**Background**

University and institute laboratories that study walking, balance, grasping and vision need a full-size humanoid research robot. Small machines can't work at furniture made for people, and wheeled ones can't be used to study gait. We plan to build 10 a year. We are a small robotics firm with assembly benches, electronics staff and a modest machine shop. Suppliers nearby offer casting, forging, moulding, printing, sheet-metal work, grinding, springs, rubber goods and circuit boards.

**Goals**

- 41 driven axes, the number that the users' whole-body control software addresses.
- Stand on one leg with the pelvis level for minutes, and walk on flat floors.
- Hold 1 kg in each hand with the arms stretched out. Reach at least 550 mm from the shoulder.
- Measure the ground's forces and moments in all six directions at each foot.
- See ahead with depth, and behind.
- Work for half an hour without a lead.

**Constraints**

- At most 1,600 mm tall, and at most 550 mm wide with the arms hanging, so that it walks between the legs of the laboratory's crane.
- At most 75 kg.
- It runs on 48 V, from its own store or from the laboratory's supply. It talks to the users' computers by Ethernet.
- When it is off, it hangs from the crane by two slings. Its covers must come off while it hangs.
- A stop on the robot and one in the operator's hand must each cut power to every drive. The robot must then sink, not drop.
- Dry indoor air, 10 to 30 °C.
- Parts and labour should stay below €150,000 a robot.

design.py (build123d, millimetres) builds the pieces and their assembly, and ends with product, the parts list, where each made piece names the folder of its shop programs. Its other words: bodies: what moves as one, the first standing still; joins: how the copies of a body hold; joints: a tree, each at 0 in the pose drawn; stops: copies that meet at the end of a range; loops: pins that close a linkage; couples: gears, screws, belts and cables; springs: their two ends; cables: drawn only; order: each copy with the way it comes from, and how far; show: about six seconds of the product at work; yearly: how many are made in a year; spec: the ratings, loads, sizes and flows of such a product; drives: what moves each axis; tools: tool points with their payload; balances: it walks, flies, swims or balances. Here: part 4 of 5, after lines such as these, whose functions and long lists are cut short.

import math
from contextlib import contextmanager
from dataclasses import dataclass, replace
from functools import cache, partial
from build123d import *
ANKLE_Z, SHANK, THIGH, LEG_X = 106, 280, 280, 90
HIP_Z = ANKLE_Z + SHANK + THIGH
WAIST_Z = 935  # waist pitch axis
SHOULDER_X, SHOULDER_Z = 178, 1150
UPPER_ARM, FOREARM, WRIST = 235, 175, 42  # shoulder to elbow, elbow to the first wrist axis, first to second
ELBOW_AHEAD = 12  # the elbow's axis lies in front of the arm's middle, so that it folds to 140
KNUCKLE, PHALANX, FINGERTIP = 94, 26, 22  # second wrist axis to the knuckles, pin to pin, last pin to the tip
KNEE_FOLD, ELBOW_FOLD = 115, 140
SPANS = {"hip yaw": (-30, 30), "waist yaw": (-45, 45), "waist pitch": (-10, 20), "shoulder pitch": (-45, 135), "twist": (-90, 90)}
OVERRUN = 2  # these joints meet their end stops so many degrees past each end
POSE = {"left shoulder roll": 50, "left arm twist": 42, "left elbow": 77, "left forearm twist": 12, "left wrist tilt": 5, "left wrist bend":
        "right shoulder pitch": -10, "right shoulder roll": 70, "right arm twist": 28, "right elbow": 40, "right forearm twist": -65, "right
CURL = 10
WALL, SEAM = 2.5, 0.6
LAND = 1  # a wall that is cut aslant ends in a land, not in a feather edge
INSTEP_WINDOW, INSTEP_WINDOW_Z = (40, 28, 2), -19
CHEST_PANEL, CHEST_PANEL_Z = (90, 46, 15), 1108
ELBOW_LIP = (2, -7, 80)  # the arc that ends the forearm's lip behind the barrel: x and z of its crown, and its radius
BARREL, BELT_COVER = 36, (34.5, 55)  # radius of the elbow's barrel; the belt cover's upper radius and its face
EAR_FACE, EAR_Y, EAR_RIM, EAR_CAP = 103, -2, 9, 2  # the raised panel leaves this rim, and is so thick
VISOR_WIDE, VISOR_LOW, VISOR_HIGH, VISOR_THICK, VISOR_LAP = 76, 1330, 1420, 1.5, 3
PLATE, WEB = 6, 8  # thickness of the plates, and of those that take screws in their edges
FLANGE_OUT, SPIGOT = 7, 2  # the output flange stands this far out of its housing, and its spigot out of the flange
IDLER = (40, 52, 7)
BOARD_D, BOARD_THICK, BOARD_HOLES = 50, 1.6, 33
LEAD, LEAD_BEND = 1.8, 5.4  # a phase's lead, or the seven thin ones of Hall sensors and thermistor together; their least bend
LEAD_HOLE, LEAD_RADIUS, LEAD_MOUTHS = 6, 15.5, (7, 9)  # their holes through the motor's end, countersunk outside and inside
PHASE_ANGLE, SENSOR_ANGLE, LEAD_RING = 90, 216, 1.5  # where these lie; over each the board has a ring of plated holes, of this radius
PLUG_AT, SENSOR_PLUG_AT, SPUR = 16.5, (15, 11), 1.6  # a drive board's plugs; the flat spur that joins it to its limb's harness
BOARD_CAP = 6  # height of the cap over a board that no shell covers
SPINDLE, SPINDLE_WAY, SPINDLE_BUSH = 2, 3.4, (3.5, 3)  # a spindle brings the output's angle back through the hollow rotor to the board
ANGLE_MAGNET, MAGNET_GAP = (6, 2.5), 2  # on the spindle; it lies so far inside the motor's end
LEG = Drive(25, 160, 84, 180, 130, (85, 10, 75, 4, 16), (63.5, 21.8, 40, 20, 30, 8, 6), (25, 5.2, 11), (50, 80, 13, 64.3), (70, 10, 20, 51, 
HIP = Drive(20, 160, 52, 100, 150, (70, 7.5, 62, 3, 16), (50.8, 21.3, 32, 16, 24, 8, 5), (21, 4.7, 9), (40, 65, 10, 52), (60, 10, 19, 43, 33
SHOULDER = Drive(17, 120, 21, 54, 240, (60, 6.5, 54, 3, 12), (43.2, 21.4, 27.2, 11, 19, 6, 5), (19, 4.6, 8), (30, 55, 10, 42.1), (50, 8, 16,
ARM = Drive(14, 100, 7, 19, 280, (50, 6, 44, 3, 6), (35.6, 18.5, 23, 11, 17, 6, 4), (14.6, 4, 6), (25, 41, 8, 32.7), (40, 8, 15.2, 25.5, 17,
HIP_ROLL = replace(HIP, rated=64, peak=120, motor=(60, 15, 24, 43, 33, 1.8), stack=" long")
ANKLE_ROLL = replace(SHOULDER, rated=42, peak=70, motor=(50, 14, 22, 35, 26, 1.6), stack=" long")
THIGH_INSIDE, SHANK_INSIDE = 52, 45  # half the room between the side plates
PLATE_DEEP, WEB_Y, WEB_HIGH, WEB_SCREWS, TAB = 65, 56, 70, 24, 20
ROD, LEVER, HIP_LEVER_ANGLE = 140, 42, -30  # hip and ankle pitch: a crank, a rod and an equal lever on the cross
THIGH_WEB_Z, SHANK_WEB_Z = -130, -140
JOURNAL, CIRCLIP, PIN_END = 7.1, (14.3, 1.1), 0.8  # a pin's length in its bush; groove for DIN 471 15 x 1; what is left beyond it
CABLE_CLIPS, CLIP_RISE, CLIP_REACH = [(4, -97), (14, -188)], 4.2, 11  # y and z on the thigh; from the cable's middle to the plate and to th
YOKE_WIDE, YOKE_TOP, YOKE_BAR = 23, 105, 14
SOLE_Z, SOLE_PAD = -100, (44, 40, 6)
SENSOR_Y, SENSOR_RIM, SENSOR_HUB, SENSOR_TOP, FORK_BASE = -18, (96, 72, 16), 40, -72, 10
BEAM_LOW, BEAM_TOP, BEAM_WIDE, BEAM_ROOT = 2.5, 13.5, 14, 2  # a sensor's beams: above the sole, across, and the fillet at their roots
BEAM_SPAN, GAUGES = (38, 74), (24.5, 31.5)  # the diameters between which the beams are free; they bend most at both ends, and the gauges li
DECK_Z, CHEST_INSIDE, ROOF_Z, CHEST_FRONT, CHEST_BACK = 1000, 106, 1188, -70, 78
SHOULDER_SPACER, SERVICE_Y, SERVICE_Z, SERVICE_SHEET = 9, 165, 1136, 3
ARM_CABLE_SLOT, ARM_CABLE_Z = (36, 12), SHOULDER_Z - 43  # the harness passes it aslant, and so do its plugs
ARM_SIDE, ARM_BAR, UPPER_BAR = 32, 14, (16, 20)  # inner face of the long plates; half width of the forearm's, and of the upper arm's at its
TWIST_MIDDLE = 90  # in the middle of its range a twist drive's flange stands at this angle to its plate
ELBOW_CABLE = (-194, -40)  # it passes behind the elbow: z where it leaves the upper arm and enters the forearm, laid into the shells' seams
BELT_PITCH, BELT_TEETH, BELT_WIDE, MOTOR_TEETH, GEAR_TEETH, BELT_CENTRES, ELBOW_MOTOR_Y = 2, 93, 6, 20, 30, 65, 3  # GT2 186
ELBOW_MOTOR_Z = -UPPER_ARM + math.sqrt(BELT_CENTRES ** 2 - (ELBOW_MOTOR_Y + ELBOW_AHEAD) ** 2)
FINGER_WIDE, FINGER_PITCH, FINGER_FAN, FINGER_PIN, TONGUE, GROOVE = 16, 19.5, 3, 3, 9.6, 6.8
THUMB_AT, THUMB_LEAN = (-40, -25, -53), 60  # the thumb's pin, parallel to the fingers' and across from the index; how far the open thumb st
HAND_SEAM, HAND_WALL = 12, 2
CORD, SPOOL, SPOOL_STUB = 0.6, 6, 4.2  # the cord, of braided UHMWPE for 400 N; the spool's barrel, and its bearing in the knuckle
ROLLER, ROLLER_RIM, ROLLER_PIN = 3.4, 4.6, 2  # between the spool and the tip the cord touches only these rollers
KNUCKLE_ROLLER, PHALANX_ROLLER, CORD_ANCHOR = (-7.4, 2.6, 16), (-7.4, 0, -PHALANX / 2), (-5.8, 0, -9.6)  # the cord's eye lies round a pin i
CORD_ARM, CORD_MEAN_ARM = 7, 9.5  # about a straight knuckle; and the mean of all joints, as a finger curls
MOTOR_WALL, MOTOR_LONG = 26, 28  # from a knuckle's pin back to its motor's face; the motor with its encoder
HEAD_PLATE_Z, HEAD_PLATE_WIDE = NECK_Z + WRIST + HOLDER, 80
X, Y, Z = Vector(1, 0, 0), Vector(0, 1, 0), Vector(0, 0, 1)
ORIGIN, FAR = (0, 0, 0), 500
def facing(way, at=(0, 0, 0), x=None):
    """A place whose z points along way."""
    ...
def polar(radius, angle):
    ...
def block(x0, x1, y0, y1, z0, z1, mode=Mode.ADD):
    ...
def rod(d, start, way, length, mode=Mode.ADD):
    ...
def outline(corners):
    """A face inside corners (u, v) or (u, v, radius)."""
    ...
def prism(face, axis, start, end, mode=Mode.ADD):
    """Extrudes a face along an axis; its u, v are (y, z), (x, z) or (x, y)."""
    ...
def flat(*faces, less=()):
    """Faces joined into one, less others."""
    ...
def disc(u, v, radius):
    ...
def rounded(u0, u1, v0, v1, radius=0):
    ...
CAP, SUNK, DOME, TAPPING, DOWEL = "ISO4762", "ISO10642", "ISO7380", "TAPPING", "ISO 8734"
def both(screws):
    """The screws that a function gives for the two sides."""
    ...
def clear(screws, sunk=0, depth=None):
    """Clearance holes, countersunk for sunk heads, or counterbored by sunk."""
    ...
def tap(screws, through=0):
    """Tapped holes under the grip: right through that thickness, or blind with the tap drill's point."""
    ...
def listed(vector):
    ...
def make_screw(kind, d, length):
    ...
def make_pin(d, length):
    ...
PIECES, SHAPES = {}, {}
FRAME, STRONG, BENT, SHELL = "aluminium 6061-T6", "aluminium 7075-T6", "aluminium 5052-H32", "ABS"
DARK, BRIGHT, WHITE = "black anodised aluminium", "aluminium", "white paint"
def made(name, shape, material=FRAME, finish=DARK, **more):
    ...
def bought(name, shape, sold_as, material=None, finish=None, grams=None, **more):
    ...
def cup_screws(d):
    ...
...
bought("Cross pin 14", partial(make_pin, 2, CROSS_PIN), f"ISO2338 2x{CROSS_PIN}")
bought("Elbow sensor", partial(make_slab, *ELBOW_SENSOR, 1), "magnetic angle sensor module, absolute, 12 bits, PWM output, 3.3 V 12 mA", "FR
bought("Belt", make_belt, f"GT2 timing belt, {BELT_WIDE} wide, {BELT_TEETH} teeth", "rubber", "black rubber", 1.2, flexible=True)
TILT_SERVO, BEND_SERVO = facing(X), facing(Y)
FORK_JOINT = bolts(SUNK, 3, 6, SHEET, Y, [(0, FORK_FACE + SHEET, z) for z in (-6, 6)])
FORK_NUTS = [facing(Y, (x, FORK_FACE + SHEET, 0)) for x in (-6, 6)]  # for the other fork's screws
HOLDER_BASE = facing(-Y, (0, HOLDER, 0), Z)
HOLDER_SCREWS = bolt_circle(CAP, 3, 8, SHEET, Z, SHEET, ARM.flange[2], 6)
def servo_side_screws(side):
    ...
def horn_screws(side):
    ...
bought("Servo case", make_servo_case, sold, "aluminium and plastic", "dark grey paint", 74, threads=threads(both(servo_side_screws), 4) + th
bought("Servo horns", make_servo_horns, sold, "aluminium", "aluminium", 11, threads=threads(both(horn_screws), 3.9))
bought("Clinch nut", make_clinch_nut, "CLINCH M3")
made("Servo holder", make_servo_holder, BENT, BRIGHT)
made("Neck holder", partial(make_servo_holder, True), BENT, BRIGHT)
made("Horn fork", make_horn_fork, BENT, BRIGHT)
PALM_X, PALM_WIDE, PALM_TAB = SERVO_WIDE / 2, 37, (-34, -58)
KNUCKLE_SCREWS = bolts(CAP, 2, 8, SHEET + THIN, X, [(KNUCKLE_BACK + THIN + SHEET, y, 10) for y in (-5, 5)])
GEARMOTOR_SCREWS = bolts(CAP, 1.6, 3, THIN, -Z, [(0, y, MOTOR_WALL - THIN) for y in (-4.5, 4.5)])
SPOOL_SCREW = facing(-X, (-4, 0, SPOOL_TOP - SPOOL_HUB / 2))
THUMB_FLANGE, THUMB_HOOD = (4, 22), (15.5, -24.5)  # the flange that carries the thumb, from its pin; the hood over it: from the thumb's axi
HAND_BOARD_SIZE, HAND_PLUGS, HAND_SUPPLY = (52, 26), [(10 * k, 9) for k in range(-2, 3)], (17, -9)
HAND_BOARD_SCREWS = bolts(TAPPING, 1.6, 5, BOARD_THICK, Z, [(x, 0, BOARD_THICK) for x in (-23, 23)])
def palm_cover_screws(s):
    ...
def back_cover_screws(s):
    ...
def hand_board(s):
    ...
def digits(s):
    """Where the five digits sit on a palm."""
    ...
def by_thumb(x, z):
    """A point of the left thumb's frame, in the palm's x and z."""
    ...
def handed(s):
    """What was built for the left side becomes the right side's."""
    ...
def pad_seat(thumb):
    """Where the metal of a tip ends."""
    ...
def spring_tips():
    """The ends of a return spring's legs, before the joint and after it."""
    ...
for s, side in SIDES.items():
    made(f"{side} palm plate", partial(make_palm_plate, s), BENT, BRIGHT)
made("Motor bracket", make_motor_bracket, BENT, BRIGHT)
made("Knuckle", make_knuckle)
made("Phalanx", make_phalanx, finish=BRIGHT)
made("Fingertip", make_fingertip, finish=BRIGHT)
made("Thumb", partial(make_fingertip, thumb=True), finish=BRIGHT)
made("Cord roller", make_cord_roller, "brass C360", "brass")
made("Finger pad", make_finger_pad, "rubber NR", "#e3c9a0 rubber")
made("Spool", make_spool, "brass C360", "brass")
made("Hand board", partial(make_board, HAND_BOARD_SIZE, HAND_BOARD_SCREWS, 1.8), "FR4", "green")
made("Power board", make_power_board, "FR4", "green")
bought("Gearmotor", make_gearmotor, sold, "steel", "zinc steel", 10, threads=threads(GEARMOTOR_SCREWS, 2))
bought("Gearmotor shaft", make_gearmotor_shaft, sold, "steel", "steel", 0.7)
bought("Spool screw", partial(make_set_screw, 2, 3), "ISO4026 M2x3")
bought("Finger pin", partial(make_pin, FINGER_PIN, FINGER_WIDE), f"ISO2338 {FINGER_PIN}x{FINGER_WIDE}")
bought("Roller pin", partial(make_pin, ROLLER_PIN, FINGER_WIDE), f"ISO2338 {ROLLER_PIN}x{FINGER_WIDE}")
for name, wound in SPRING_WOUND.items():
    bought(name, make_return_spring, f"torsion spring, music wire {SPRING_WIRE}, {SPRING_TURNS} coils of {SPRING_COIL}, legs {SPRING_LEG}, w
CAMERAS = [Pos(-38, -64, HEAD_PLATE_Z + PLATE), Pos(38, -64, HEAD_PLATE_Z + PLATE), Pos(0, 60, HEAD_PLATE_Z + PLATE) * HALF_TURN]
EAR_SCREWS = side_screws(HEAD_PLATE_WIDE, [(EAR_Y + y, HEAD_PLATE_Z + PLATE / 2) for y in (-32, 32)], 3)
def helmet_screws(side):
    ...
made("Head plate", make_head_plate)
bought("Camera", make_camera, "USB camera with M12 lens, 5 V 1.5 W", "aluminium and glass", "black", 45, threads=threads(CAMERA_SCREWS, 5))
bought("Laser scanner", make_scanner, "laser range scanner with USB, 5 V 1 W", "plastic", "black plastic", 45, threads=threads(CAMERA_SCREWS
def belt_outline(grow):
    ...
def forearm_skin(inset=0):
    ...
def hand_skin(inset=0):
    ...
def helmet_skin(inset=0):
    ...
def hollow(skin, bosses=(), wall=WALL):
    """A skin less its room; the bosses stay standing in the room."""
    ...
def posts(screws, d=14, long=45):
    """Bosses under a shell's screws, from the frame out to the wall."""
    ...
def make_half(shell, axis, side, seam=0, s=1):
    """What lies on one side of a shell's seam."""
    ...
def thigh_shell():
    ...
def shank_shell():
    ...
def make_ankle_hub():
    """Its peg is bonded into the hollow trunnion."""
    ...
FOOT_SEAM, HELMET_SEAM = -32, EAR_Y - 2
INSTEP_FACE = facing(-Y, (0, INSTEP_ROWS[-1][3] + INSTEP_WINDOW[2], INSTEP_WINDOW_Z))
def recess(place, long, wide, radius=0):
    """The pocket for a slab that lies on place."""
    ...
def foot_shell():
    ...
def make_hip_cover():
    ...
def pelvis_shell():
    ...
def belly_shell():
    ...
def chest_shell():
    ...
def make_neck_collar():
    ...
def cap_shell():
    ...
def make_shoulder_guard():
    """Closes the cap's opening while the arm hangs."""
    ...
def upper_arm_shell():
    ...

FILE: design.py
def make_belt_cover(s):
    rim, face = -ARM_SIDE - PLATE - 0.4, -BELT_COVER[1]
    with BuildPart() as cover:
        prism(belt_outline(0), "x", rim, face)
        chamfer(cover.edges().group_by(Axis.X)[0], 2)
        prism(belt_outline(-WALL), "x", rim, face + WALL, Mode.SUBTRACT)
        add(posts(belt_cover_screws(1), 10, rim - face - 1))
        clear(belt_cover_screws(1), 30)
        recess(ELBOW * elbow_gear(1) * ELBOW_SENSOR_SEAT, *ELBOW_SENSOR[:2], 1)
        handed(s)
    return cover.part


@cache
def forearm_shell():
    screws, (x, crown, radius), back = (NEAR_SCREWS + FAR_SCREWS).at(fore_twist(1)), ELBOW_LIP, ELBOW_AHEAD + ARM_BAR + 1
    with BuildPart() as shell:
        hollow(forearm_skin, posts(screws, 10))
        block(0, ARM_SIDE + PLATE + 0.4, ELBOW_AHEAD - ARM_BAR - 1, back, -46, 0, Mode.SUBTRACT)
        block(0, ARM_SIDE + PLATE + 0.4, back, back + WALL, -46, -back - LAND, Mode.SUBTRACT)  # blunts the notch's edge
        prism(flat(rounded(-BARREL, ARM_SIDE - 0.5, -BARREL, 0), less=[disc(x, crown - radius, radius)]), "y", back, FAR, Mode.SUBTRACT)
        rod(10, (0, 38, ELBOW_CABLE[1]), (0, 1, 1), 40, Mode.SUBTRACT)
        clear(screws, 30)
    return shell.part


@cache
def hand_shell():
    screws, board = palm_cover_screws(1) + back_cover_screws(1), HAND_BOARD_SCREWS.at(hand_board(1))
    (over, top), front, low = THUMB_HOOD, THUMB_FLANGE[0], PALM_TAB[1] - 1
    outer, inner = -PALM_WIDE - 0.5, THUMB_AT[1] + FINGER_WIDE / 2 + 0.5
    brow = lambda inset: (by_thumb(over - inset, 0)[0] + (top - inset - by_thumb(over - inset, 0)[1]) * math.tan(math.radians(THUMB_LEAN)), top - inset, 10 - inset)
    with BuildPart() as hood:
        prism(outline([by_thumb(over, front), brow(0), (-4, top), (-4, low), (-18, low), (*by_thumb(-4, front), 3)]), "y", outer - HAND_WALL, inner + HAND_WALL)
        fillet(hood.faces().sort_by(Axis.Z)[-1].edges().filter_by(Axis.X), 3)
    with BuildPart() as shell:
        hollow(lambda inset=0: hand_skin(inset) if inset else hand_skin() + hood.part,
               posts(screws, 9, 12) + [Solid.make_cylinder(3, 12, Plane((0, 0, -BOARD_THICK), z_dir=-Z)).moved(seat) for seat in board.seats], HAND_WALL)
        prism(outline([by_thumb(over - HAND_WALL, -20), brow(HAND_WALL), (-4 - HAND_WALL, top - HAND_WALL), (-4 - HAND_WALL, low), (by_thumb(over - HAND_WALL, -20)[0], low)]), "y", outer, inner, Mode.SUBTRACT)
        clear(screws, 30)
        tap(board)
    return shell.part


def visor_outline():
    """Seen from the front; its top is arched."""
    wide, low, high = VISOR_WIDE, VISOR_LOW, VISOR_HIGH
    return outline([(-wide + 4, low, 14), (wide - 4, low, 14), (wide, high - 9, 14), (0, high + 2, 400), (-wide, high - 9, 14)])


@cache
def helmet_shell():
    lens = (CAMERAS[2] * Pos(0, 0, 14.5)).position
    with BuildPart() as shell:
        hollow(helmet_skin, posts(both(helmet_screws), 12))
        prism(visor_outline(), "y", -FAR, 0, Mode.SUBTRACT)
        rod(20, lens, Y, FAR, Mode.SUBTRACT)
        add(posts(EAR_SCREWS, 11), mode=Mode.SUBTRACT)
        clear(both(helmet_screws), 30)
    return shell.part


def make_visor():
    """Tinted sheet, formed over a polished tool so that the cameras see through it, and glued behind the opening by its rim."""
    wide, outer = VISOR_WIDE + VISOR_LAP, WALL + 0.05
    with BuildPart() as visor:
        block(-wide, wide, -FAR, -40, VISOR_LOW - VISOR_LAP, VISOR_HIGH + VISOR_LAP)
        add(helmet_skin(outer), mode=Mode.INTERSECT)
        add(helmet_skin(outer + VISOR_THICK), mode=Mode.SUBTRACT)
    return visor.part


def make_visor_tool():
    with BuildPart() as tool:
        block(-FAR, FAR, -FAR, -40, VISOR_LOW - 20, 4 * FAR)
        add(helmet_skin(WALL + 0.05 + VISOR_THICK), mode=Mode.INTERSECT)
    return tool.part


def ear_outline(inset=0):
    return outline([(inset - 50, 1428 - inset, 8), (inset - 54, 1340, 50), (inset - 20, 1276 + inset, 12), (46 - inset, 1276 + inset, 14), (44 - inset, 1428 - inset, 8)])


LEFT_EAR_SCREWS = replace(EAR_SCREWS, seats=EAR_SCREWS.seats[:2])


def make_ear(s):
    with BuildPart() as ear:
        prism(ear_outline(), "x", 90, EAR_FACE)
        chamfer(ear.edges().group_by(Axis.X)[-1], 1)
        add(helmet_skin(-0.4), mode=Mode.SUBTRACT)
        add(posts(LEFT_EAR_SCREWS, 10, EAR_FACE - HEAD_PLATE_WIDE - 0.5))
        clear(LEFT_EAR_SCREWS, 30)
        handed(s)
    return ear.part


def make_ear_cap():
    with BuildPart() as cap:
        prism(ear_outline(EAR_RIM), "x", EAR_FACE, EAR_FACE + EAR_CAP)
        clear(LEFT_EAR_SCREWS, 30)
    return cap.part


def printed(name, shape, finish=WHITE, material="resin", **more):
    """Tough resin; ABS for the large shells of legs, hips and trunk."""
    made(name, shape, material, finish, **more)


for side, half in ((-1, "front"), (1, "back")):
    for name, shell in (("Thigh", thigh_shell), ("Shank", shank_shell), ("Chest", chest_shell), ("Pelvis", pelvis_shell)):
        printed(f"{name} {half} shell", partial(make_half, shell, "y", side), material=SHELL)
    printed(f"Shoulder cap {half}", partial(make_half, cap_shell, "y", side))  # so named on the left; on the right they change places
    printed(f"Helmet {half}", partial(make_half, helmet_shell, "y", side, HELMET_SEAM), inside="black paint")
    printed("Toe cover" if side < 0 else "Heel cover", partial(make_half, foot_shell, "y", side, FOOT_SEAM))
for s, side in SIDES.items():
    for out, half in ((-1, "inner"), (1, "outer")):
        printed(f"{side} upper arm {half} shell", partial(make_half, upper_arm_shell, "x", out, 0, s))
        printed(f"{side} forearm {half} shell", partial(make_half, forearm_shell, "x", out, 0, s))
        printed(f"{side} palm cover" if out < 0 else f"{side} hand cover", partial(make_half, hand_shell, "x", out, HAND_SEAM, s))
    printed(f"{side} belt cover", partial(make_belt_cover, s))
    printed(f"{side} ear", partial(make_ear, s), "#23272a paint")
printed("Hip cover", make_hip_cover, material=SHELL)
printed("Belly shell", partial(make_half, belly_shell, "y", -1))
printed("Neck collar", make_neck_collar)
printed("Shoulder guard", make_shoulder_guard)
printed("Ear cap", make_ear_cap, "#7d8484 paint")
printed("Ankle hub", make_ankle_hub)
printed("Board cap", make_board_cap, "black plastic")
printed("Cable drum", make_cable_drum, "white plastic")
made("Visor", make_visor, "PC", "#2c3234 plastic")
made("Chest panel", partial(make_slab, *CHEST_PANEL[:2], 2, CHEST_PANEL[2]), "acrylic", "#6f7878 plastic")
made("Instep window", partial(make_slab, *INSTEP_WINDOW, 3), "acrylic", "#1b2024 plastic")


# ================================================================ links, joints and the order of assembly
PLACES, BODIES, JOINTS, ORDER = {}, {}, [], [[]]
JOINS, COUPLES, LOOPS, STOPS, DRIVES, SPRINGS, CABLES, TOOLS = [], [], [], [], [], [], [], []
CLEAR = 80  # how far off a piece is held before it goes in


@dataclass
class Link:
    """A body, and a frame on it in which pieces are placed."""
    name: str
    frame: Location

    def at(self, place):
        return Link(self.name, self.frame * place)

    def point(self, *p):
        return listed((self.frame * Pos(*p)).position)

    def way(self, way):
        return listed((self.frame * Pos(way)).position - self.frame.position)

    def hinge(self, name, body, at, axis, span=None, pose=None):
        """The next link, on a hinge at that point; span counts from the straight pose."""
        pose = POSE.get(name, 0) if pose is None else pose
        JOINTS.append({"name": name, "type": "hinge", "on": self.name, "moves": body, "at": self.point(*at), "axis": self.way(axis)} | ({"range": [span[0] - pose, span[1] - pose]} if span else {}))
        return Link(body, self.frame * Pos(*at) * Location((0, 0, 0), tuple(axis), pose))


def put(piece, link, way=None, travel=CLEAR, **how):
    """One more copy of a piece, at that link's frame; it comes from way. Without a way it joins the step before."""
    PLACES.setdefault(piece, []).append(link.frame)
    copy = f"{piece}-{len(PLACES[piece])}"
    BODIES.setdefault(link.name, []).append(copy)
    if way is None and not how:
        ORDER[-1][-1]["put"].append(copy)
    else:
        ORDER[-1].append({"put": [copy]} | ({"from": link.way(way), "travel": travel} if way is not None else {}) | how)
    return copy


def fit(screws, link):
    """Puts these screws in, those that point the same way in one step. Screws in metal are set with medium thread lock, which is not listed"""
    size = f"{screws.d:g}x{screws.length:g}" if screws.kind == TAPPING else f"M{screws.d:g}x{screws.length:g}"
    name = {CAP: "Cap screw ", SUNK: "Countersunk screw ", DOME: "Button screw ", TAPPING: "Tapping screw "}[screws.kind] + size
    if name not in PIECES:
        bought(name, partial(make_screw, screws.kind, screws.d, screws.length), f"{screws.kind} {size}")
    last, names = None, []
    for seat in map(link.at, screws.seats):
        names.append(put(name, seat, None if seat.way(Z) == last else Z, screws.length + (30 if screws.kind == DOME else 10)))
        last = seat.way(Z)
    return names


def press_dowels(pins, link, holder):
    """Presses these dowels into a copy."""
    name, last = f"Dowel {pins.d}x{pins.length}", None
    bought(name, partial(make_pin, pins.d, pins.length), f"hardened dowel pin {pins.kind}, {pins.d} m6 x {pins.length}", "bearing steel", "ground steel", round(0.0061 * pins.d ** 2 * pins.length, 2))
    for seat in map(link.at, pins.seats):
        join("press", put(name, seat.at(Pos(0, 0, -pins.grip)), None if seat.way(Z) == last else Z, 20), holder)
        last = seat.way(Z)


@contextmanager
def group(name, link, way, travel=2 * CLEAR):
    """What is put inside is built aside, and comes as one from way."""
    ORDER.append([])
    yield
    steps = ORDER.pop()
    ORDER[-1] += [{"group": name, "steps": steps}, {"put": ["@" + name], "from": link.way(way), "travel": travel}]


def join(how, *copies):
    JOINS.append([*copies, how])


def end_stops(joint, d, plate):
    """The flange and the plate that were put last meet just past both ends of the joint's range."""
    low, high = next(j["range"] for j in JOINTS if j["name"] == joint)
    between = [f"{piece}-{len(PLACES[piece])}" for piece in (f"Output flange {d.size}", plate)]
    STOPS.extend({"joint": joint, "at": at, "between": between} for at in (low - OVERRUN, high + OVERRUN))


def copies(piece):
    shape = SHAPES[piece]()
    return [place * shape for place in PLACES[piece]]


# ---------------------------------------------------------------- a drive, built on the bench
def ball_bearing(name, outer, inner, z, way):
    """Both rings in one step; gives the outer and the inner copy."""
    return put(name + " outer ring", outer.at(Pos(0, 0, z)), way), put(name + " inner ring", inner.at(Pos(0, 0, z)))


def build_gear(d, case, out, magnet_z):
    """Housing, output bearing, flange, flexspline, circular spline, and the spindle out to its magnet; gives housing, flange, flexspline and spindle."""
    housing = put(f"Gear housing {d.size}", case, Z)
    outer, inner = put(f"Roller bearing outer ring {d.size}", case, Z), put(f"Roller bearing inner ring {d.size}", out)
    flange = put(f"Output flange {d.size}", out, Z)
    join("press", outer, housing)
    join("press", inner, flange)
    long = math.floor(-d.roller[2] - magnet_z - 0.5) + 2
    bought(f"Encoder spindle {long}", partial(make_pin, SPINDLE, long), f"ground stainless shaft {SPINDLE} h6 x {long}", "stainless steel 303", "stainless steel", round(0.025 * long, 1))
    with group(f"{housing} clamp", out, -Z):
        clamp, spindle = put(f"Clamp disc {d.size}", out, Z), put(f"Encoder spindle {long}", out.at(Pos(0, 0, magnet_z)), -Z)
    join("press", spindle, clamp)
    flexspline = put(f"Flexspline {d.size}", out, -Z, 2 * CLEAR)
    put(f"Cup washer {d.size}", out.at(Pos(0, 0, cup_screws(d).seats[0].position.Z)), -Z, 2 * CLEAR)
    fit(cup_screws(d), out)
    put(f"Circular spline {d.size}", case, -Z)
    return housing, flange, flexspline, spindle


def shaft_bearing(case, rotor, shaft, z, way):
    """Pressed on by its inner ring; gives the outer ring."""
    outer, inner = ball_bearing("Rotor bearing", case, rotor, z, way)
    join("press", inner, shaft)
    return outer


def bush_spindle(rotor, shaft, magnet_z):
    join("press", put("Spindle bush", rotor.at(Pos(0, 0, magnet_z + ANGLE_MAGNET[1] + 0.5)), -Z, 20), shaft)


def fit_magnet(out, spindle, magnet_z):
    join("glue", put("Encoder magnet", out.at(Pos(0, 0, magnet_z)), -Z, 20), spindle)


def build_rotor(d, case, rotor, shaft):
    """The shaft with its rotor, bearings and the front bearing's shield; gives shaft, rotor and the rear bearing's outer ring."""
    shaft, ring = put(shaft, rotor, Z), put(f"Rotor {d.motor_name}", rotor, Z)
    join("glue", ring, shaft)
    front, rear = shaft_bearing(case, rotor, shaft, d.hub_z - 6.5, Z), shaft_bearing(case, rotor, shaft, d.wall_z - 5, -Z)
    join("glue", front, put(f"Bearing shield {d.size}", case, Z))
    return shaft, ring, rear


def pin_wave(d, rotor, shaft):
    wave = put(f"Wave generator {d.size}", rotor, Z)
    join("press", put("Wave pin", rotor.at(wave_pin(d.spline_z - d.wave[1] / 2)), Z), shaft)
    return wave


def build_stator(name, d, case, rear, housing):
    """The motor's housing with its stator, slid over the rotor and its rear bearing; gives housing and stator."""
    with group(name + " stator", case, -Z):
        housing, stator = put(housing, case, Z), put(f"Stator {d.motor_name}", case, Z)
        put(f"Windings {d.motor_name}", case)
        if d.guarded:
            join("glue", put(f"Lead guard {d.size}", case.at(Pos(0, 0, d.wall_z)), Z), housing)
    join("glue", rear, housing)
    join("glue", stator, housing)
    return housing, stator


def fit_board(d, case, cap=0):
    """The motor's leads stand straight out of the housing. The board is threaded onto their bare ends, and they are soldered and clipped on its top."""
    top = d.board_z - BOARD_THICK
    put("Thermal pad", case.at(facing(-Z, (0, 0, d.boss_z))), Z)
    put("Drive board", case.at(facing(-Z, (0, 0, d.board_z))), Z)
    if cap:
        put("Board cap", case.at(facing(-Z, (0, 0, top))), Z)
    fit(board_screws(d, cap), case)
    wire_motor(d, case)


def wire_motor(d, case):
    """The leads run in under the guard and bend down into their holes; the smallest motor's windings lie right over these. Their glass-fibre sleeves are left out"""
    start, under = d.motor[3] / 2 + 4, d.winding_z - d.motor[2]
    phases = [(PHASE_ANGLE, 0.9 * k * LEAD, polar(-LEAD_RING, -120 * k)) for k in (-1, 0, 1)]
    for angle, aside, (out, across) in (*phases, (SENSOR_ANGLE, 0, (0, 0))):
        frame, middle = case.at(Rot(0, 0, angle)), d.wall_z + LEAD / 2 + 0.15 - LEAD_BEND
        bend = [(frame, LEAD_RADIUS + LEAD_BEND + u, aside, middle + v) for u, v in (polar(LEAD_BEND, turn) for turn in (90, 135, 180))]
        way = [(frame, start + 3, 2 * aside, under - LEAD), *bend] if d.guarded else [(frame, LEAD_RADIUS, 1.2 * aside, under)]
        wire(LEAD, *way, *((frame, LEAD_RADIUS + out, across, z) for z in (d.boss_z + 2, d.board_z)))


def fork_bearing(d, case, fork, housing):
    outer, inner = ball_bearing("Fork bearing", fork, case, d.idler_z - IDLER[2], -Z)
    join("press", inner, housing)
    return outer


def build_drive(joint, d, case, out, way, cross=None, fork=None, turns=None, board=True, spacer=0):
    """A whole drive with its housing on case and its flange on out, both framed as the drive is. turns: the hinge of its flange, if that isn't the joint."""
    hinge = next(j for j in JOINTS if j["name"] == (turns or joint))
    along, magnet_z = round(Vector(hinge["axis"]).dot(Vector(case.way(Z)))), d.boss_z + MAGNET_GAP
    rotor = case.hinge(joint + " rotor", joint + " rotor", ORIGIN, Z * along, pose=0).at(pin_turn(d))
    with group(joint + " drive", case, way):
        housing, flange, flexspline, spindle = build_gear(d, case, out, magnet_z)
        with group(joint + " input", case, -Z):
            shaft, ring, rear = build_rotor(d, case, rotor, f"Rotor shaft {d.motor_name}")
            bush_spindle(rotor, shaft, magnet_z)
            wave = pin_wave(d, rotor, shaft)
        fit(spline_screws(d), case)
        press_dowels(back_dowels(d) if cross else mount_dowels(d), case, housing)
        press_dowels(output_dowels(d, spacer), out, flange)
        shell, stator = build_stator(joint, d, case, rear, cross or f"Motor housing {d.size}")
        fit(motor_screws(d, 6 if cross else 3), case)
        fit_magnet(out, spindle, magnet_z)
        outer = fork_bearing(d, case, fork, shell) if fork else None
        if board:
            fit_board(d, case)
    COUPLES.append({"follows": rotor.name, "drive": turns or joint, "ratio": -d.ratio if hinge["on"] == case.name else d.ratio, "between": [wave, flexspline], "unit": True})
    DRIVES.append({"joint": joint, "by": [stator, ring], "rated": d.rated, "peak": d.peak, "speed": d.speed})
    return shell, outer


def wire(d, *stops, finish="black rubber"):
    """A cable that runs smoothly through stops (link, x, y, z)."""
    points = [Vector(link.point(*p)) for link, *p in stops]
    runs = [(b - a) / (b - a).length ** 2 for a, b in zip(points, points[1:])]
    ways = [(a + b).normalized() for a, b in zip(runs[:1] + runs, runs + runs[-1:])]
    CABLES.append({"d": d, "finish": finish, "through": [[stop[0].name, listed(point), listed(way)] for stop, point, way in zip(stops, points, ways)]})


def spliced(cables):
    """Each harness as its lengths from splice to splice. The splices are crimped and shrink-sleeved; their sleeves are left out"""
    ends = [cable["through"][k][1] for cable in cables for k in (0, -1)]
    for cable in cables:
        cuts = [k for k, (_, point, _) in enumerate(cable["through"]) if point in ends]
        yield from (cable | {"through": cable["through"][a:b + 1]} for a, b in zip(cuts, cuts[1:]))


def spur(case, d, *stops):
    """From a drive board's plug out over its rim, and on to the splice in the harness."""
    wire(SPUR, *((case, 0, -r, d.board_z - BOARD_THICK - 1.2) for r in (PLUG_AT + 3, BOARD_D / 2 + 2)), *stops)


def dress(piece, link, way, screws, **how):
    """A piece and then its screws."""
    copy = put(piece, link, way, **how)
    fit(screws, link)
    return copy


# ---------------------------------------------------------------- a leg, from the hip down
def build_cross(joint, d, cross, fork, piece, inside):
    """The roll drive with its trunnions; gives the cross and the outer ring of its far bearing."""
    case = cross.at(ROLL_DRIVE)
    block_copy, outer = build_drive(joint, d, case, fork.at(ROLL_DRIVE), Z, piece, fork.at(ROLL_DRIVE), board=False)
    put(f"Retainer {d.size}", case, Z)
    fit(mount_screws(d), case)
    for side in (1, -1):
        join("press", put("Trunnion", cross.at(facing(X * side, (side * (inside + PLATE - JOURNAL), 0, 0))), Z), block_copy)
    return block_copy, outer


def bushed_plate(piece, link, side, inside, z):
    plate = put(piece, link, X * side)
    join("press", put("Trunnion bush", link.at(facing(X * side, (side * (inside - 1), 0, z))), -Z), plate)
    return plate

def build_linkage(name, crank, cross, cross_copy, inside, angle, rise):
    """Crank, lever pin and rod; the rod runs from the crank's pin by rise to the cross's lever."""
    face, pin = inside + FLANGE_OUT + PLATE, polar(LEVER, angle)
    out = crank.at(facing(X, (inside, 0, 0), Vector(0, *pin)))
    ends = [link.at(facing(X, (face, *pin), X.cross(Vector(0, *pin)) * -1)) for link in (crank, cross)]
    pins = [dress("Crank", out, Z, output_screws(LEG)), put("Lever pin", ends[1], Z)]
    join("press", pins[1], cross_copy)
    bar = crank.hinge(name + " rod", name + " rod", (face, *pin), X, pose=0).at(facing(X, x=Z * rise))
    with group(name + " rod", bar, Z):
        rod_copy = put("Push rod", bar.at(Pos(0, 0, 1)), Z)
        for x in (0, ROD):
            join("press", put("Rod bush", bar.at(Pos(x, 0, 0)), -Z), rod_copy)
    for end, pin_copy in zip(ends, pins):
        join("snap", put("Circlip", end.at(Pos(0, 0, JOURNAL + 0.05)), Z, 20), pin_copy)
    LOOPS.append({"between": [bar.name, cross.name], "at": cross.point(face, *pin), "axis": cross.way(X)})


def build_thigh(side, thigh, cross, hip_block):
    crank = thigh.hinge(f"{side} hip crank", f"{side} hip crank", (0, 0, -ROD), X, pose=0)
    case = thigh.at(side_drive(THIGH_INSIDE, -ROD))
    with group(f"{side} thigh drive side", thigh, X):
        bushed_plate("Thigh drive plate", thigh, 1, THIGH_INSIDE, 0)
        build_drive(f"{side} hip pitch", LEG, case, crank.at(facing(X, (THIGH_INSIDE, 0, 0), Vector(0, *polar(1, HIP_LEVER_ANGLE)))), -Z, turns=crank.name)
        fit(mount_screws(LEG), case)
        for y in (-WEB_Y, WEB_Y):
            put("Thigh web", thigh.at(Pos(0, y, THIGH_WEB_Z)), -X)
        fit(web_screws(THIGH_INSIDE, THIGH_WEB_Z, 1), thigh)
    build_linkage(f"{side} hip", crank, cross, hip_block, THIGH_INSIDE, HIP_LEVER_ANGLE, 1)
    return case


def build_shank(side, thigh, shank, ankle, foot):
    """Gives the far bearings' outer rings at knee and ankle, and the frames of both drives."""
    crank = shank.hinge(f"{side} ankle crank", f"{side} ankle crank", (0, 0, ROD - SHANK), -X, pose=0)
    knee, knee_out, case = shank.at(side_drive(SHANK_INSIDE, 0)), thigh.at(side_drive(SHANK_INSIDE, -THIGH)), shank.at(side_drive(SHANK_INSIDE, ROD - SHANK))
    with group(f"{side} shank", shank, -X):
        bushed_plate("Shank drive plate", shank, 1, SHANK_INSIDE, -SHANK)
        knee_housing, _ = build_drive(f"{side} knee", LEG, knee, knee_out, -Z, board=False)
        fit(mount_screws(LEG), knee)
        build_drive(f"{side} ankle pitch", LEG, case, crank.at(facing(X, (SHANK_INSIDE, 0, 0), Y)), -Z, turns=crank.name, board=False)
        fit(mount_screws(LEG), case)
        for y in (-WEB_Y, WEB_Y):
            put("Shank web", shank.at(Pos(0, y, SHANK_WEB_Z)), -X)
        fit(web_screws(SHANK_INSIDE, SHANK_WEB_Z, 1), shank)
        with group(f"{side} ankle cross", ankle, -X):
            ankle_block, ankle_ring = build_cross(f"{side} ankle roll", ANKLE_ROLL, ankle, foot, "Ankle cross", SHANK_INSIDE)
        with group(f"{side} shank bearing side", shank, -X):
            bushed_plate("Shank bearing plate", shank, -1, SHANK_INSIDE, -SHANK)
        fit(web_screws(SHANK_INSIDE, SHANK_WEB_Z, -1), shank)
        knee_ring = fork_bearing(LEG, knee, knee_out, knee_housing)
        fit_board(LEG, knee)
        fit_board(LEG, case)
        build_linkage(f"{side} ankle", crank, ankle, ankle_block, SHANK_INSIDE, 0, -1)
    fit(output_screws(LEG), knee_out)
    return knee_ring, ankle_ring, knee, case


def build_foot(side, foot, roll, ankle_ring):
    beams = [foot.at(SENSOR_PLACE * Rot(0, 0, 30 + 120 * k) * Pos(0, 0, SOLE_Z + PLATE + BEAM_TOP)) for k in range(3)]
    with group(f"{side} foot", foot, -Y):
        sole = put("Sole", foot, Z)
        for k, (x, y) in enumerate(SOLE_PADS):
            join("glue", put("Sole pad", foot.at(Pos(x, y, -ANKLE_Z)), None if k else -Z), sole)
        sensor = dress("Force sensor body", foot.at(SENSOR_PLACE), Z, SENSOR_RIM_SCREWS.at(SENSOR_PLACE.inverse()))
        for k, gauge in enumerate(beam.at(Pos(radius, 0)) for beam in beams for radius in GAUGES):
            join("glue", put("Strain gauge", gauge, None if k else Z), sensor)
        dress("Gauge amplifier", foot.at(AMPLIFIER), Z, AMPLIFIER_SCREWS)
        press_dowels(FORK_FRONT_DOWELS + FORK_REAR_DOWELS, foot, dress("Ankle base", foot, Z, SENSOR_HUB_SCREWS))
        dress("Ankle front cheek", foot, -Y, FORK_FRONT_SCREWS)
    fit(output_screws(SHOULDER), foot.at(ROLL_DRIVE))
    join("glue", ankle_ring, dress("Ankle rear cheek", foot, Y, FORK_REAR_SCREWS))
    fit_board(ANKLE_ROLL, roll, BOARD_CAP)
    for beam, x in zip(beams, (1, -1, 0)):
        way = [(foot, 54 * x, -2, -80), (foot, 50 * x, -50, -82), (foot, 30 * x, -76, -84)] if x else []
        wire(1.2, *((beam, radius, 0, 1) for radius in (GAUGES[0], GAUGES[1] - 2)), (beam, 36, 0, 3.9), (beam, 50, 0, 3.5), *way, (foot, 8 * x, -87, -86), finish="white plastic")
    with group(f"{side} toe cover", foot, -Y):
        join("glue", put("Toe cover", foot, Z), put("Instep window", foot.at(INSTEP_FACE), Z))
    dress("Heel cover", foot, Y, TOE_SCREWS + HEEL_SCREWS)


def build_leg(pelvis, s):
    """Gives the stops of the leg's harness from the pelvis to the hip."""
    side, hip = SIDES[s].lower(), pelvis.at(Pos(s * LEG_X, 0, HIP_Z))
    yoke = hip.hinge(f"{side} hip yaw", f"{side} hip yoke", ORIGIN, Z * s, SPANS["hip yaw"])
    cross = yoke.hinge(f"{side} hip roll", f"{side} hip cross", ORIGIN, -Y * s, (-10, 30))
    thigh = cross.hinge(f"{side} hip pitch", f"{side} thigh", ORIGIN, -X, (-30, 90))
    shank = thigh.hinge(f"{side} knee", f"{side} shank", (0, 0, -THIGH), X, (0, KNEE_FOLD))
    ankle = shank.hinge(f"{side} ankle pitch", f"{side} ankle cross", (0, 0, -SHANK), -X, (-45, 45))
    foot = ankle.hinge(f"{side} ankle roll", f"{side} foot", ORIGIN, -Y * s, (-20, 20))
    yaw, roll, ankle_roll = hip.at(YAW_DRIVE), cross.at(ROLL_DRIVE), ankle.at(ROLL_DRIVE)

    build_drive(f"{side} hip yaw", HIP, yaw, yoke.at(YAW_DRIVE), -Z)
    fit(mount_screws(HIP), yaw)
    end_stops(f"{side} hip yaw", HIP, "Pelvis floor")
    press_dowels(YOKE_REAR_DOWELS, yoke, dress("Hip yoke", yoke, -Z, output_screws(HIP, YOKE_BAR).at(YAW_DRIVE)))
    with group(f"{side} leg", cross, Y):
        hip_block, hip_ring = build_cross(f"{side} hip roll", HIP_ROLL, cross, yoke, "Hip cross", THIGH_INSIDE)
        pitch = build_thigh(side, thigh, cross, hip_block)
        knee_ring, ankle_ring, knee, ankle_pitch = build_shank(side, thigh, shank, ankle, foot)
        with group(f"{side} thigh bearing side", thigh, -X):
            join("glue", knee_ring, bushed_plate("Thigh bearing plate", thigh, -1, THIGH_INSIDE, 0))
        fit(web_screws(THIGH_INSIDE, THIGH_WEB_Z, -1), thigh)
        for spot in CABLE_CLIPS:
            dress("Cable clip", thigh.at(clip_seat(*spot)), Z, CLIP_SCREW)
        build_foot(side, foot, ankle_roll, ankle_ring)
        dress("Shank front shell", shank, -Y, SHANK_FRONT_SCREWS)
        dress("Shank back shell", shank, Y, back_shell_screws(SHANK_WEB_Z))
        for way, trunnion in zip((X, -X), (copy for copy in list(BODIES[ankle.name]) if copy.startswith("Trunnion"))):
            join("glue", put("Ankle hub", ankle.at(facing(way, way * (SHANK_INSIDE + PLATE))), Z, 20), trunnion)
        dress("Thigh front shell", thigh, None, THIGH_FRONT_SCREWS, path=[[0, -17, 30], [0, -120, 0]])
    fit(output_screws(HIP), yoke.at(ROLL_DRIVE))
    join("glue", hip_ring, dress("Hip cheek", yoke, Y, YOKE_REAR_SCREWS))
    fit_board(HIP_ROLL, roll, BOARD_CAP)
    dress("Thigh back shell", thigh, Y, back_shell_screws(THIGH_WEB_Z))
    dress("Hip cover", yoke, -Y, KEYHOLE_SCREWS)

    clips = [[(thigh, -THIGH_INSIDE - PLATE - CLIP_RISE, y, z + along) for along in (8, 0, -8)] for y, z in CABLE_CLIPS]
    hip_tie, ankle_tie = (cross, 0, 59, 0), (ankle, 0, 55, 0)  # on the boards' caps, and so on the roll axes
    at_yaw, at_pitch, at_knee, at_ankle = (hip, 3, 70, 122), (thigh, -65, 14, -160), (thigh, -70, 5, -262), (shank, -59, 24, -185)
    # It crosses the pitch axes of hip, knee and ankle, with a bow that is 15 or more longer than the joint can stretch it
    wire(6, hip_tie, (cross, -36, 56, 0), (cross, -58, 45, 2), (cross, -66, 22, 6), (thigh, -66, -8, 0), (thigh, -66, -18, -28), (thigh, -64, -4, -60), *clips[0], (thigh, -65, 7, -128), at_pitch, *clips[1],
         (thigh, -67, 12, -232), at_knee, (shank, -70, 4, -18), (shank, -63, 0, -38), (shank, -55, -6, -56), (shank, -55, -6, -78), (shank, -57, 6, -102), (shank, -59, 29, -122), (shank, -59, 36, -148), at_ankle,
         (shank, -59, -4, -226), (shank, -59, -20, -266), (ankle, -59, -7, -11), (ankle, -58, 21, -14), (ankle, -50, 44, -4), (ankle, -28, 55, 0), ankle_tie)
    wire(3, ankle_tie, (ankle, 16, 55, -10), (foot, 12, 54, -40), (foot, -20, 48, -66), (foot, -46, 24, -82), (foot, -58, -18, -87), (foot, -46, -66, -89), (foot, -15, -87, -88))
    spur(yaw, HIP, (hip, 0, 52, 202), (hip, 0, 70, 176), at_yaw)
    spur(pitch, LEG, (thigh, -62, 33, -144), (thigh, -64, 28, -156), at_pitch)
    spur(knee, LEG, (shank, -66, 36, 6), (thigh, -69, 30, -258), at_knee)
    spur(ankle_pitch, LEG, (shank, -64, 34, -148), (shank, -63, 31, -166), at_ankle)
    for case, d, (link, _, y, _) in ((roll, HIP_ROLL, hip_tie), (ankle_roll, ANKLE_ROLL, ankle_tie)):
        spur(case, d, (link, 0, y - 7, -37), (link, 0, y + 3, -25), (link, 0, y, 0))
    return at_yaw, (hip, 14 + 4 * s, 73, 96), (yoke, 38, 79, 62), (cross, 42, 76, 28), (cross, 24, 64, 6), hip_tie


# ---------------------------------------------------------------- servos, fingers and hands
def put_servo(joint, case, out, way):
    DRIVES.append({"joint": joint, "by": [put("Servo case", case, way), put("Servo horns", out)], "rated": 1.6, "peak": 4.8, "speed": 240})


def build_servo_cross(name, cross):
    """Two forks, screwed onto the first servo's horns; gives the second servo's frame."""
    first, second = cross.at(TILT_SERVO), cross.at(Pos(0, 0, -WRIST) * BEND_SERVO)
    with group(name, cross, -Z):
        for k, frame in enumerate((first, second)):
            with group(f"{name} fork {k + 1}", frame, Y):
                fork = put("Horn fork", frame, Y)
                for seat in FORK_NUTS:
                    join("press", put("Clinch nut", frame.at(seat), Z), fork)
        fit(FORK_JOINT, second)
        fit(FORK_JOINT, first)
    fit(both(horn_screws), first)
    return second


def pin_cord(link, segment, at, roller=True):
    """The roller that guides the cord in a segment, or the bare pin that anchors it."""
    if roller:
        put("Cord roller", link.at(facing(Y, at)), -X, 12)
    join("press", put("Roller pin", link.at(facing(Y, (at[0], -FINGER_WIDE / 2, at[2]))), -Z, 24), segment)


def build_segments(name, link, held_by, pieces):
    """The segments of a digit, each on its pin with its return spring; gives the stops of the cord, which passes behind each roller."""
    cord, drop = [], 0
    for piece, joint in zip(pieces, ("knuckle", "middle joint", "tip joint")):
        pin, guided = link.at(Pos(0, 0, drop)), piece == "Phalanx"
        link = pin.hinge(f"{name} {joint}", f"{name} {joint} segment", ORIGIN, Y, (0, 90), CURL)
        SPRINGS.append({"copy": put("Finger spring" if drop else "Knuckle spring", pin, -Z, 30), "from": [pin.name, pin.point(*spring_tips()[0])], "to": [link.name, link.point(*spring_tips()[1])]})
        segment = put(piece, link, -Z, 30)
        join("press", put("Finger pin", pin.at(facing(Y, (0, -FINGER_WIDE / 2, 0))), -Z, 30), held_by)
        pin_cord(link, segment, PHALANX_ROLLER if guided else CORD_ANCHOR, guided)
        if drop:  # one cord curls all three joints, and the outer ones go on closing round what the inner ones touch; here they turn alike
            COUPLES.append({"follows": f"{name} {joint}", "drive": f"{name} knuckle", "ratio": 1, "cable": True})
        cord.append((link, *(Vector(PHALANX_ROLLER) + X * (ROLLER + CORD) / 2 if guided else Vector(CORD_ANCHOR) + Z * ROLLER_PIN / 2)))
        held_by, drop = segment, -PHALANX
    join("glue", put("Finger pad", link.at(pad_seat(piece == "Thumb")), -Z - X, 30), segment)
    return cord


def build_digit_motor(name, seat):
    spool = seat.hinge(f"{name} spool", f"{name} spool", ORIGIN, Z, pose=0)
    with group(f"{name} motor", seat, -Z, 70):
        put("Motor bracket", seat, Z)
        motor = [put("Gearmotor", seat, Z), put("Gearmotor shaft", spool)]
        fit(GEARMOTOR_SCREWS, seat)
        put("Spool", spool, -Z, 30)
        put("Spool screw", spool.at(SPOOL_SCREW), Z, 12)
    return motor, spool


def wind_cord(name, seat, motor, spool, cord):
    """The cord's arm about each pin grows as the finger curls; its mean is taken for the travel and its least for the torque"""
    barrel, (x, y, z) = (SPOOL + CORD) / 2, KNUCKLE_ROLLER
    ratio, gain = len(cord) * CORD_MEAN_ARM / barrel, CORD_ARM / barrel
    COUPLES.append({"follows": f"{name} spool", "drive": f"{name} knuckle", "ratio": round(ratio, 2), "cable": True})
    DRIVES.append({"joint": f"{name} knuckle", "by": motor, "rated": round(0.1 * gain, 2), "peak": round(0.25 * gain, 2), "speed": round(510 / ratio)})
    over = [(seat, x + u, y, z + v) for u, v in (polar((ROLLER + CORD) / 2, angle) for angle in (90, 135, 180))]
    wire(CORD, (spool, 0, barrel, over[0][3]), *over, *cord, finish="white plastic")


def build_hand(side, s, hand, horns):
    seats, board = {f"{side} {name}": hand.at(place) for name, place in digits(s).items()}, hand.at(hand_board(s))
    put(f"{SIDES[s]} palm plate", hand, Z)
    plugs = HAND_PLUGS[::s]
    for (name, seat), socket in zip(seats.items(), plugs[1:] + plugs[:1]):
        motor, spool = build_digit_motor(name, seat)
        with group(name, seat, -Z, 60):
            knuckle = put("Knuckle", seat, Z)
            pin_cord(seat, knuckle, KNUCKLE_ROLLER)
            if "thumb" not in name:
                wind_cord(name, seat, motor, spool, build_segments(name, seat, knuckle, ["Phalanx", "Phalanx", "Fingertip"]))
        fit(KNUCKLE_SCREWS, seat)
        y, end = hand_board(s).position.Y + s * socket[0], MOTOR_WALL + MOTOR_LONG - 3  # each flat lead is 60 to 80 long, and is plugged in with the cover held beside the hand
        start = [(seat, -5, 0, end), (seat, -8, -2 * s, end - 5), (seat, -10, -10 * s, end - 14)] if "thumb" in name else [(seat, -5, 0, end), (seat, -8, 0, end - 5), (seat, -9, 0, end - 12)]
        wire(1, *start, (hand, -2 * s, y, -66), (hand, -7 * s, y, -72), (hand, -13 * s, y, -66), (hand, -7 * s, y, -50), (board, *socket, BOARD_THICK + 4), finish="red plastic")
    put_servo(f"{side} wrist bend", hand.at(BEND_SERVO), horns, -Y)
    fit(servo_side_screws(s), hand.at(BEND_SERVO))
    with group(f"{side} palm cover", hand, -X * s):
        put(f"{SIDES[s]} palm cover", hand, Z)
        dress("Hand board", board, Z, HAND_BOARD_SCREWS)
    fit(palm_cover_screws(s), hand)
    dress(f"{SIDES[s]} hand cover", hand, X * s, back_cover_screws(s))
    wind_cord(name, seat, motor, spool, build_segments(name, seat, knuckle, ["Thumb"]))
    wire(3, (hand, -8 * s, 17, -35), (hand, -8 * s, 17 + 5 * s, -41), (board, HAND_SUPPLY[0] - 2, -3, BOARD_THICK + 7), (board, *HAND_SUPPLY, BOARD_THICK + 3))


# ---------------------------------------------------------------- an arm, from the shoulder out
def build_elbow(side, s, upper, fore):
    """The long plate with the elbow's motor and gear; gives both pulleys."""
    joint, d = f"{side} elbow", ARM
    case, out, motor = upper.at(ELBOW * elbow_gear(s)), fore.at(elbow_gear(s)), upper.at(elbow_motor(s))
    shaft_body, rotor = case.hinge(joint + " input", joint + " input", ORIGIN, -Z * s, pose=0).at(pin_turn(d)), motor.hinge(joint + " rotor", joint + " rotor", ORIGIN, Z * s, pose=0)
    put(f"{SIDES[s]} upper arm plate", upper, Z)
    with group(joint + " motor front", motor, -Z):
        shaft, ring, rear = build_rotor(d, motor, rotor, "Elbow motor shaft")
        small = put("Motor pulley", rotor.at(MOTOR_PULLEY), Z)
        join("press", put("Cross pin 14", rotor.at(MOTOR_PULLEY * PULLEY_PIN), Z), shaft)
    fit(SHIELD_SCREWS, motor)
    _, stator = build_stator(joint, d, motor, rear, "Motor housing 14")
    fit(motor_screws(d), motor)
    fit_board(d, motor)
    with group(joint + " gear", case, Z):
        _, flange, flexspline, spindle = build_gear(d, case, out, ELBOW_MAGNET_Z)
        with group(joint + " input", case, -Z):
            shaft = put("Input shaft", shaft_body, -Z)
            front, rear = shaft_bearing(case, shaft_body, shaft, d.hub_z - 6.5, Z), shaft_bearing(case, shaft_body, shaft, INPUT_Z + 2, -Z)
            join("glue", front, put("Bearing shield 14", case, Z))
            bush_spindle(shaft_body, shaft, ELBOW_MAGNET_Z)
            wave = pin_wave(d, shaft_body, shaft)
        fit(spline_screws(d), case)
        join("glue", rear, dress("Input housing", case, -Z, motor_screws(d, 6)))
        large = put("Gear pulley", shaft_body.at(INPUT_PULLEY), Z)
        join("press", put("Wave pin", shaft_body.at(INPUT_PULLEY * wave_pin(PULLEY_PIN.position.Z)), Z), shaft)
        fit_magnet(out, spindle, ELBOW_MAGNET_Z)
        press_dowels(output_dowels(d), out, flange)
        dress("Retainer 14", case, Z, mount_screws(d))
    fit(INPUT_SCREWS, case)
    COUPLES.append({"follows": shaft_body.name, "drive": joint, "ratio": -d.ratio, "between": [wave, flexspline], "unit": True})
    DRIVES.append({"joint": joint, "by": [stator, ring], "rated": 7.8, "peak": 28, "speed": round(d.speed * MOTOR_TEETH / GEAR_TEETH)})
    return small, large


def build_belt(joint, s, upper, small, large):
    belt = put("Belt", upper.at(facing(X, (-s * (PULLEY_X + 11.5), -ELBOW_AHEAD, -UPPER_ARM), BELT_WAY)), in_place="wound")  # it is endless, and slipped slack over the pulleys' rims
    seat = upper.at(tensioner_seat(s))
    roller = seat.hinge(joint + " tensioner", joint + " tensioner", ORIGIN, Z * s, pose=0)
    with group(joint + " tensioner", seat, Z):
        bush = put("Eccentric", seat, Z)
        outer, inner = ball_bearing("Rotor bearing", roller, seat, TENSIONER_BASE, Z)
    join("press", inner, bush)
    fit(TENSIONER_SCREW, seat)
    COUPLES.append({"follows": joint + " rotor", "drive": joint + " input", "between": [small, large], "belt": belt})
    COUPLES.append({"follows": roller.name, "drive": joint + " input", "between": [outer, large], "belt": belt})


def build_twist(joint, case, out):
    build_drive(joint, ARM, case, out, Z, board=False)
    dress("Twist plate", case, Z, mount_screws(ARM))
    end_stops(joint, ARM, "Twist plate")
    put("Twist collar", case, -Z)
    fit_board(ARM, case)


def shoulder_links(chest, s):
    side = SIDES[s].lower()
    yoke = chest.at(Pos(s * SHOULDER_X, 0, SHOULDER_Z)).hinge(f"{side} shoulder pitch", f"{side} shoulder yoke", ORIGIN, -X, SPANS["shoulder pitch"])
    return yoke, yoke.at(Rot(0, 90 - 90 * s, 0))  # the right yoke is the left one turned over


def build_arm(chest, s, yoke, turned_yoke):
    side, name = SIDES[s].lower(), SIDES[s]
    link = yoke.hinge(f"{side} shoulder roll", f"{side} shoulder", ORIGIN, -Y * s, (0, 90))
    upper = link.hinge(f"{side} arm twist", f"{side} upper arm", ORIGIN, Z * s, SPANS["twist"])
    fore = upper.hinge(f"{side} elbow", f"{side} forearm", tuple(ELBOW.position), -X, (0, ELBOW_FOLD))
    wrist = fore.hinge(f"{side} forearm twist", f"{side} wrist", (0, ELBOW_AHEAD, -FOREARM), Z * s, SPANS["twist"])
    cross = wrist.hinge(f"{side} wrist tilt", f"{side} wrist cross", ORIGIN, -X, (-45, 45))
    hand = cross.hinge(f"{side} wrist bend", f"{side} hand", (0, 0, -WRIST), Y * s, (-45, 45))
    roll, twist, fore_case, holder = link.at(ROLL_SEAT), upper.at(upper_twist(s)), fore.at(fore_twist(s)), wrist.at(TILT_SERVO)

    put("Shoulder spacer", turned_yoke.at(PITCH_SEAT), Z)
    with group(f"{side} yoke base", turned_yoke, X):
        press_dowels(both(CHEEK_DOWELS.get), turned_yoke, put("Yoke base", turned_yoke, X))
        dress("Cable drum", yoke.at(Rot(0, 0, 90 - 90 * s)), -X, DRUM_SCREWS)
    fit(output_screws(SHOULDER, SHOULDER_SPACER + FORK_BASE), turned_yoke.at(PITCH_SEAT))
    dress("Yoke front cheek", turned_yoke, -Y, CHEEK_SCREWS[-1])
    with group(f"{side} arm", yoke, Y):
        build_twist(f"{side} arm twist", twist, link.at(upper_twist_flange(s)))
        press_dowels(FOOT_DOWELS, link, dress("Shoulder foot", link, Z, output_screws(ARM, WEB).at(upper_twist_flange(1))))
        with group(f"{side} shoulder roll", link, -Y):
            put("Shoulder plate", link, Z)
            _, far_ring = build_drive(f"{side} shoulder roll", SHOULDER, roll, yoke.at(ROLL_SEAT), -Z, fork=yoke.at(ROLL_SEAT))
            fit(mount_screws(SHOULDER), roll)
        fit(FOOT_SCREWS[-1], link)
        dress("Shoulder collar", link, Y, FOOT_SCREWS[1])
        dress("Shoulder guard", link.at(Rot(0, 0, 90 - 90 * s)), X, guard_screws(1))
        with group(f"{side} elbow", upper, -X * s):
            pulleys = build_elbow(side, s, upper, fore)
        fit(BAR_SCREWS, twist)
        dress(f"{name} upper arm inner shell", upper, -X * s, NEAR_SCREWS.at(upper_twist(s)))
        dress(f"{name} upper arm outer shell", upper, X * s, FAR_SCREWS.at(upper_twist(s)))
        build_belt(f"{side} elbow", s, upper, *pulleys)
        with group(f"{side} belt cover", upper, -X * s):
            join("glue", put(f"{name} belt cover", upper, Z), put("Elbow sensor", upper.at(ELBOW * elbow_gear(s) * ELBOW_SENSOR_SEAT), Z))
        fit(belt_cover_screws(s), upper)
        with group(f"{side} forearm", fore, X * s):
            build_twist(f"{side} forearm twist", fore_case, holder.at(HOLDER_BASE * Pos(0, 0, -FLANGE_OUT) * Rot(0, 0, TWIST_MIDDLE - 90 * s)))
            dress(f"{name} forearm plate", fore, X * s, BAR_SCREWS.at(fore_twist(s)))
        fit(output_screws(ARM), fore.at(elbow_gear(s)))
        dress("Servo holder", holder, -Y, HOLDER_SCREWS.at(HOLDER_BASE))
        put_servo(f"{side} wrist tilt", holder, cross.at(TILT_SERVO), -Y)
        fit(both(servo_side_screws), holder)
        horns = build_servo_cross(f"{side} wrist cross", cross)
        with group(f"{side} hand", hand, -Z):
            build_hand(side, s, hand, horns)
        fit(both(horn_screws), horns)
        dress(f"{name} forearm outer shell", fore, X * s, NEAR_SCREWS.at(fore_twist(s)))
        dress(f"{name} forearm inner shell", fore, -X * s, FAR_SCREWS.at(fore_twist(s)))
    fit(output_screws(SHOULDER), yoke.at(ROLL_SEAT))
    join("glue", far_ring, dress("Yoke rear cheek", turned_yoke, Y, CHEEK_SCREWS[1]))
    for half, way in (("front", -1), ("back", 1)):
        dress(f"Shoulder cap {half}", yoke.at(Rot(0, 0, 90 - 90 * s)), Y * way, cap_screws(way))
    TOOLS.append({"on": BODIES[hand.name][0], "at": hand.point(-24 * s, 0, -70), "payload_kg": 1})

    wire_arm(s, chest, yoke, link, upper, fore, wrist, cross, hand)


def wire_arm(s, chest, yoke, link, upper, fore, wrist, cross, hand):
    """One harness from the power board to the forearm, with a spur to each drive board; its cores for 12 V and RS-485 run on unbroken to wrist and hand."""
    sided = lambda *stops: [(body, s * x, y, z) for body, x, y, z in stops]
    about = lambda body, radius, angle, z, y=0: (body, *(Vector(0, y) + polar(radius, angle) + Z * z))
    board, motor, x = chest.at(BACK * POWER_BOARD * Pos(0, 0, STANDOFF + BOARD_THICK)), upper.at(elbow_motor(s)), 3.5 * s - 71.5
    splices = sided((chest, 22, 46, 1116), (link, 0, 53, 16), (upper, 26, 22, -134), (fore, 0, 42, -37))
    at_pitch, at_roll, at_twist, at_fore = splices
    # Shoulder pitch: 230 of it lie free in the drum, at a mean radius of 41 with the arm back and of 26 with it raised
    spiral = [(chest.at(Pos(s * SHOULDER_X, 0, SHOULDER_Z)) if k < 4 else yoke, YOKE_X - 5.4, *polar(42 - 1.5 * k, -125 - 36 * k)) for k in range(9)]
    # Shoulder roll: a loop round the axis, which opens as the arm rises. Twist: a bow of 125 round the drive, where 95 are needed
    # Elbow: it slides in both holes, and with the bight in the upper arm 275 lie free, where the folded arm needs 260
    wire(5, (board, *TERMINALS[f"{SIDES[s].lower()} arm"], 3), (chest, x + 5 + 5 * s, 116, 1084), (chest, x + 2, 116, 1108), (chest, x, 98, 1122), (chest, x, CHEST_BACK, TRUNK_WAY_Z), (chest, x + 3, 56, 1125 - 3 * s),
         *([(chest, -44, 42, 1119)] if s > 0 else [(chest, -58, 43, 1141), (chest, -33, 43, 1150), (chest, -16, 44, 1134)]), at_pitch,
         *sided((chest, 56, 46, 1108), (chest, 86, 38, 1107), (chest, 101, 17, 1107), (chest, 111, 0, ARM_CABLE_Z), *spiral, (yoke, -59, 9, -29), (yoke, -48, 4, -36), (yoke, -34, 12, -41), (yoke, -30, 30, -40),
                (yoke, -29, 44, -30), (yoke, -25, 51, -13)), at_roll,
         *sided((link, 20, 52, 4), (link, 30, 44, -19), (link, 32, 28, -37), about(link, 38, 40, -54), about(upper, 36, 30, -72), about(upper, 36, 75, -83), about(upper, 37, 96, -102), about(upper, 35, 82, -122)), at_twist,
         *sided((upper, 30, 0, -143), (upper, 28, -23, -156), (upper, 28, -22, -179), (upper, 22, -8, -195), (upper, 7, 11, -200), (upper, 0, 29, ELBOW_CABLE[0] - 8), (upper, 0, 40, -218), (upper, 0, 38, -245),
                (fore, 0, 52, -4), (fore, 0, 52, ELBOW_CABLE[1] + 17)), at_fore, finish="white plastic")
    spur(chest.at(shoulder_drive(s)), SHOULDER, *sided((chest, 18, 8, SHOULDER_Z - 35 * s), (chest, 18, 30, SHOULDER_Z - 32 * s)), at_pitch)
    spur(link.at(ROLL_SEAT), SHOULDER, (link, 8 * s, 47, -33), (link, 17 * s, 53, -23), at_roll)
    spur(upper.at(upper_twist(s)), ARM, *sided((upper, 34, 5, -136), (upper, 33, 14, -135)), at_twist)
    spur(motor, ARM, *sided((upper, 19, 5, ELBOW_MOTOR_Z + 31 * s), (upper, 27, 13, ELBOW_MOTOR_Z + 4 + 29 * s)), at_twist)
    spur(fore.at(fore_twist(s)), ARM, *sided((fore, -33, 19, -44), (fore, -22, 35, -40)), at_fore)
    wire(1.2, *sided((upper, -52, -ELBOW_AHEAD - 6, -UPPER_ARM), (upper, -51, -30, -230), (upper, -46, -32, -208), (upper, -36, -21, -198), (upper, -27, -17, -197), (upper, -12, -18, -197), (upper, 12, -17, -193),
                     (upper, 18, -10 - 7 * s, -178 + 20 * s)),
         (motor, SENSOR_PLUG_AT[0] - 6, -SENSOR_PLUG_AT[1] - 14, ARM.board_z - 7), (motor, SENSOR_PLUG_AT[0], -SENSOR_PLUG_AT[1] - 3, ARM.board_z - BOARD_THICK - 1.5))
    # Forearm twist: a bow of 130 below the collar, where 120 are needed
    bow = [about(fore, 35, 115 - s * swing, z, ELBOW_AHEAD) for swing, z in ((0, -74), (35, -88), (55, -104), (30, -121), (0, -134))]
    wire(3, at_fore, *sided((fore, -9, 42, -53), *bow, (wrist, -24, 9, 31), (wrist, -17, 4, 24)))
    wire(3, *sided((wrist, 17, 4, 24), (wrist, 27, 15, 14), (cross, 28, 26, -14), (cross, 7, 28, -39), (hand, 1, 21, -17), (hand, 0, 17, -26)))

# ---------------------------------------------------------------- pelvis, waist, chest and head
def build_waist(pelvis):
    waist = pelvis.hinge("waist yaw", "waist", ORIGIN, Z, SPANS["waist yaw"])
    chest = waist.hinge("waist pitch", "chest", (0, 0, WAIST_Z), X, SPANS["waist pitch"]).at(Pos(0, 0, -WAIST_Z))
    yaw, pitch, out = pelvis.at(WAIST_YAW), waist.at(Pos(0, 0, WAIST_Z) * WAIST_PITCH), chest.at(Pos(0, 0, WAIST_Z) * WAIST_PITCH)
    with group("waist yaw", pelvis, Z):
        put("Pelvis roof", pelvis, Z)
        build_drive("waist yaw", HIP, yaw, waist.at(WAIST_YAW), -Z)
        fit(mount_screws(HIP), yaw)
        end_stops("waist yaw", HIP, "Pelvis roof")
    fit(ROOF_SCREWS, pelvis)
    press_dowels(UPRIGHT_DOWELS, waist, dress("Waist base", waist, Z, output_screws(HIP, FORK_BASE).at(WAIST_YAW)))
    with group("waist pitch", waist, X):
        put("Waist drive upright", waist, Z)
        _, far_ring = build_drive("waist pitch", HIP, pitch, out, -Z, fork=out)
        fit(mount_screws(HIP), pitch)
        end_stops("waist pitch", HIP, "Waist drive upright")
    fit(UPRIGHT_SCREWS[1], waist)
    dress("Waist bearing upright", waist, -X, UPRIGHT_SCREWS[-1])
    dress("Chest drive fork", chest, X, output_screws(HIP, WEB).at(Pos(0, 0, WAIST_Z) * WAIST_PITCH))
    join("glue", far_ring, put("Chest bearing fork", chest, -X))
    for way, half in ((-1, "front"), (1, "back")):
        dress(f"Pelvis {half} shell", pelvis, Y * way, pelvis_shell_screws(way))
        dress("Belly shell", waist.at(Rot(0, 0, 90 + 90 * way)), -Y, BELLY_SCREWS)
    at_pitch, at_yaw = (waist, -62, 0, WAIST_Z), (pelvis, -40, -28, 812)
    spur(pitch, HIP, (waist, -58, 8, 901), (waist, -66, 13, 911), at_pitch)
    spur(yaw, HIP, (pelvis, -4, -36, 783), (pelvis, -22, -39, 794), at_yaw)
    return chest, [at_pitch, (waist, -62, -30, 940), (waist, -70, -56, 930), (waist, -76, -48, 904), (pelvis, -64, -18, 896), (pelvis, -59, -10, 875), (pelvis, -50, -18, 846), at_yaw]
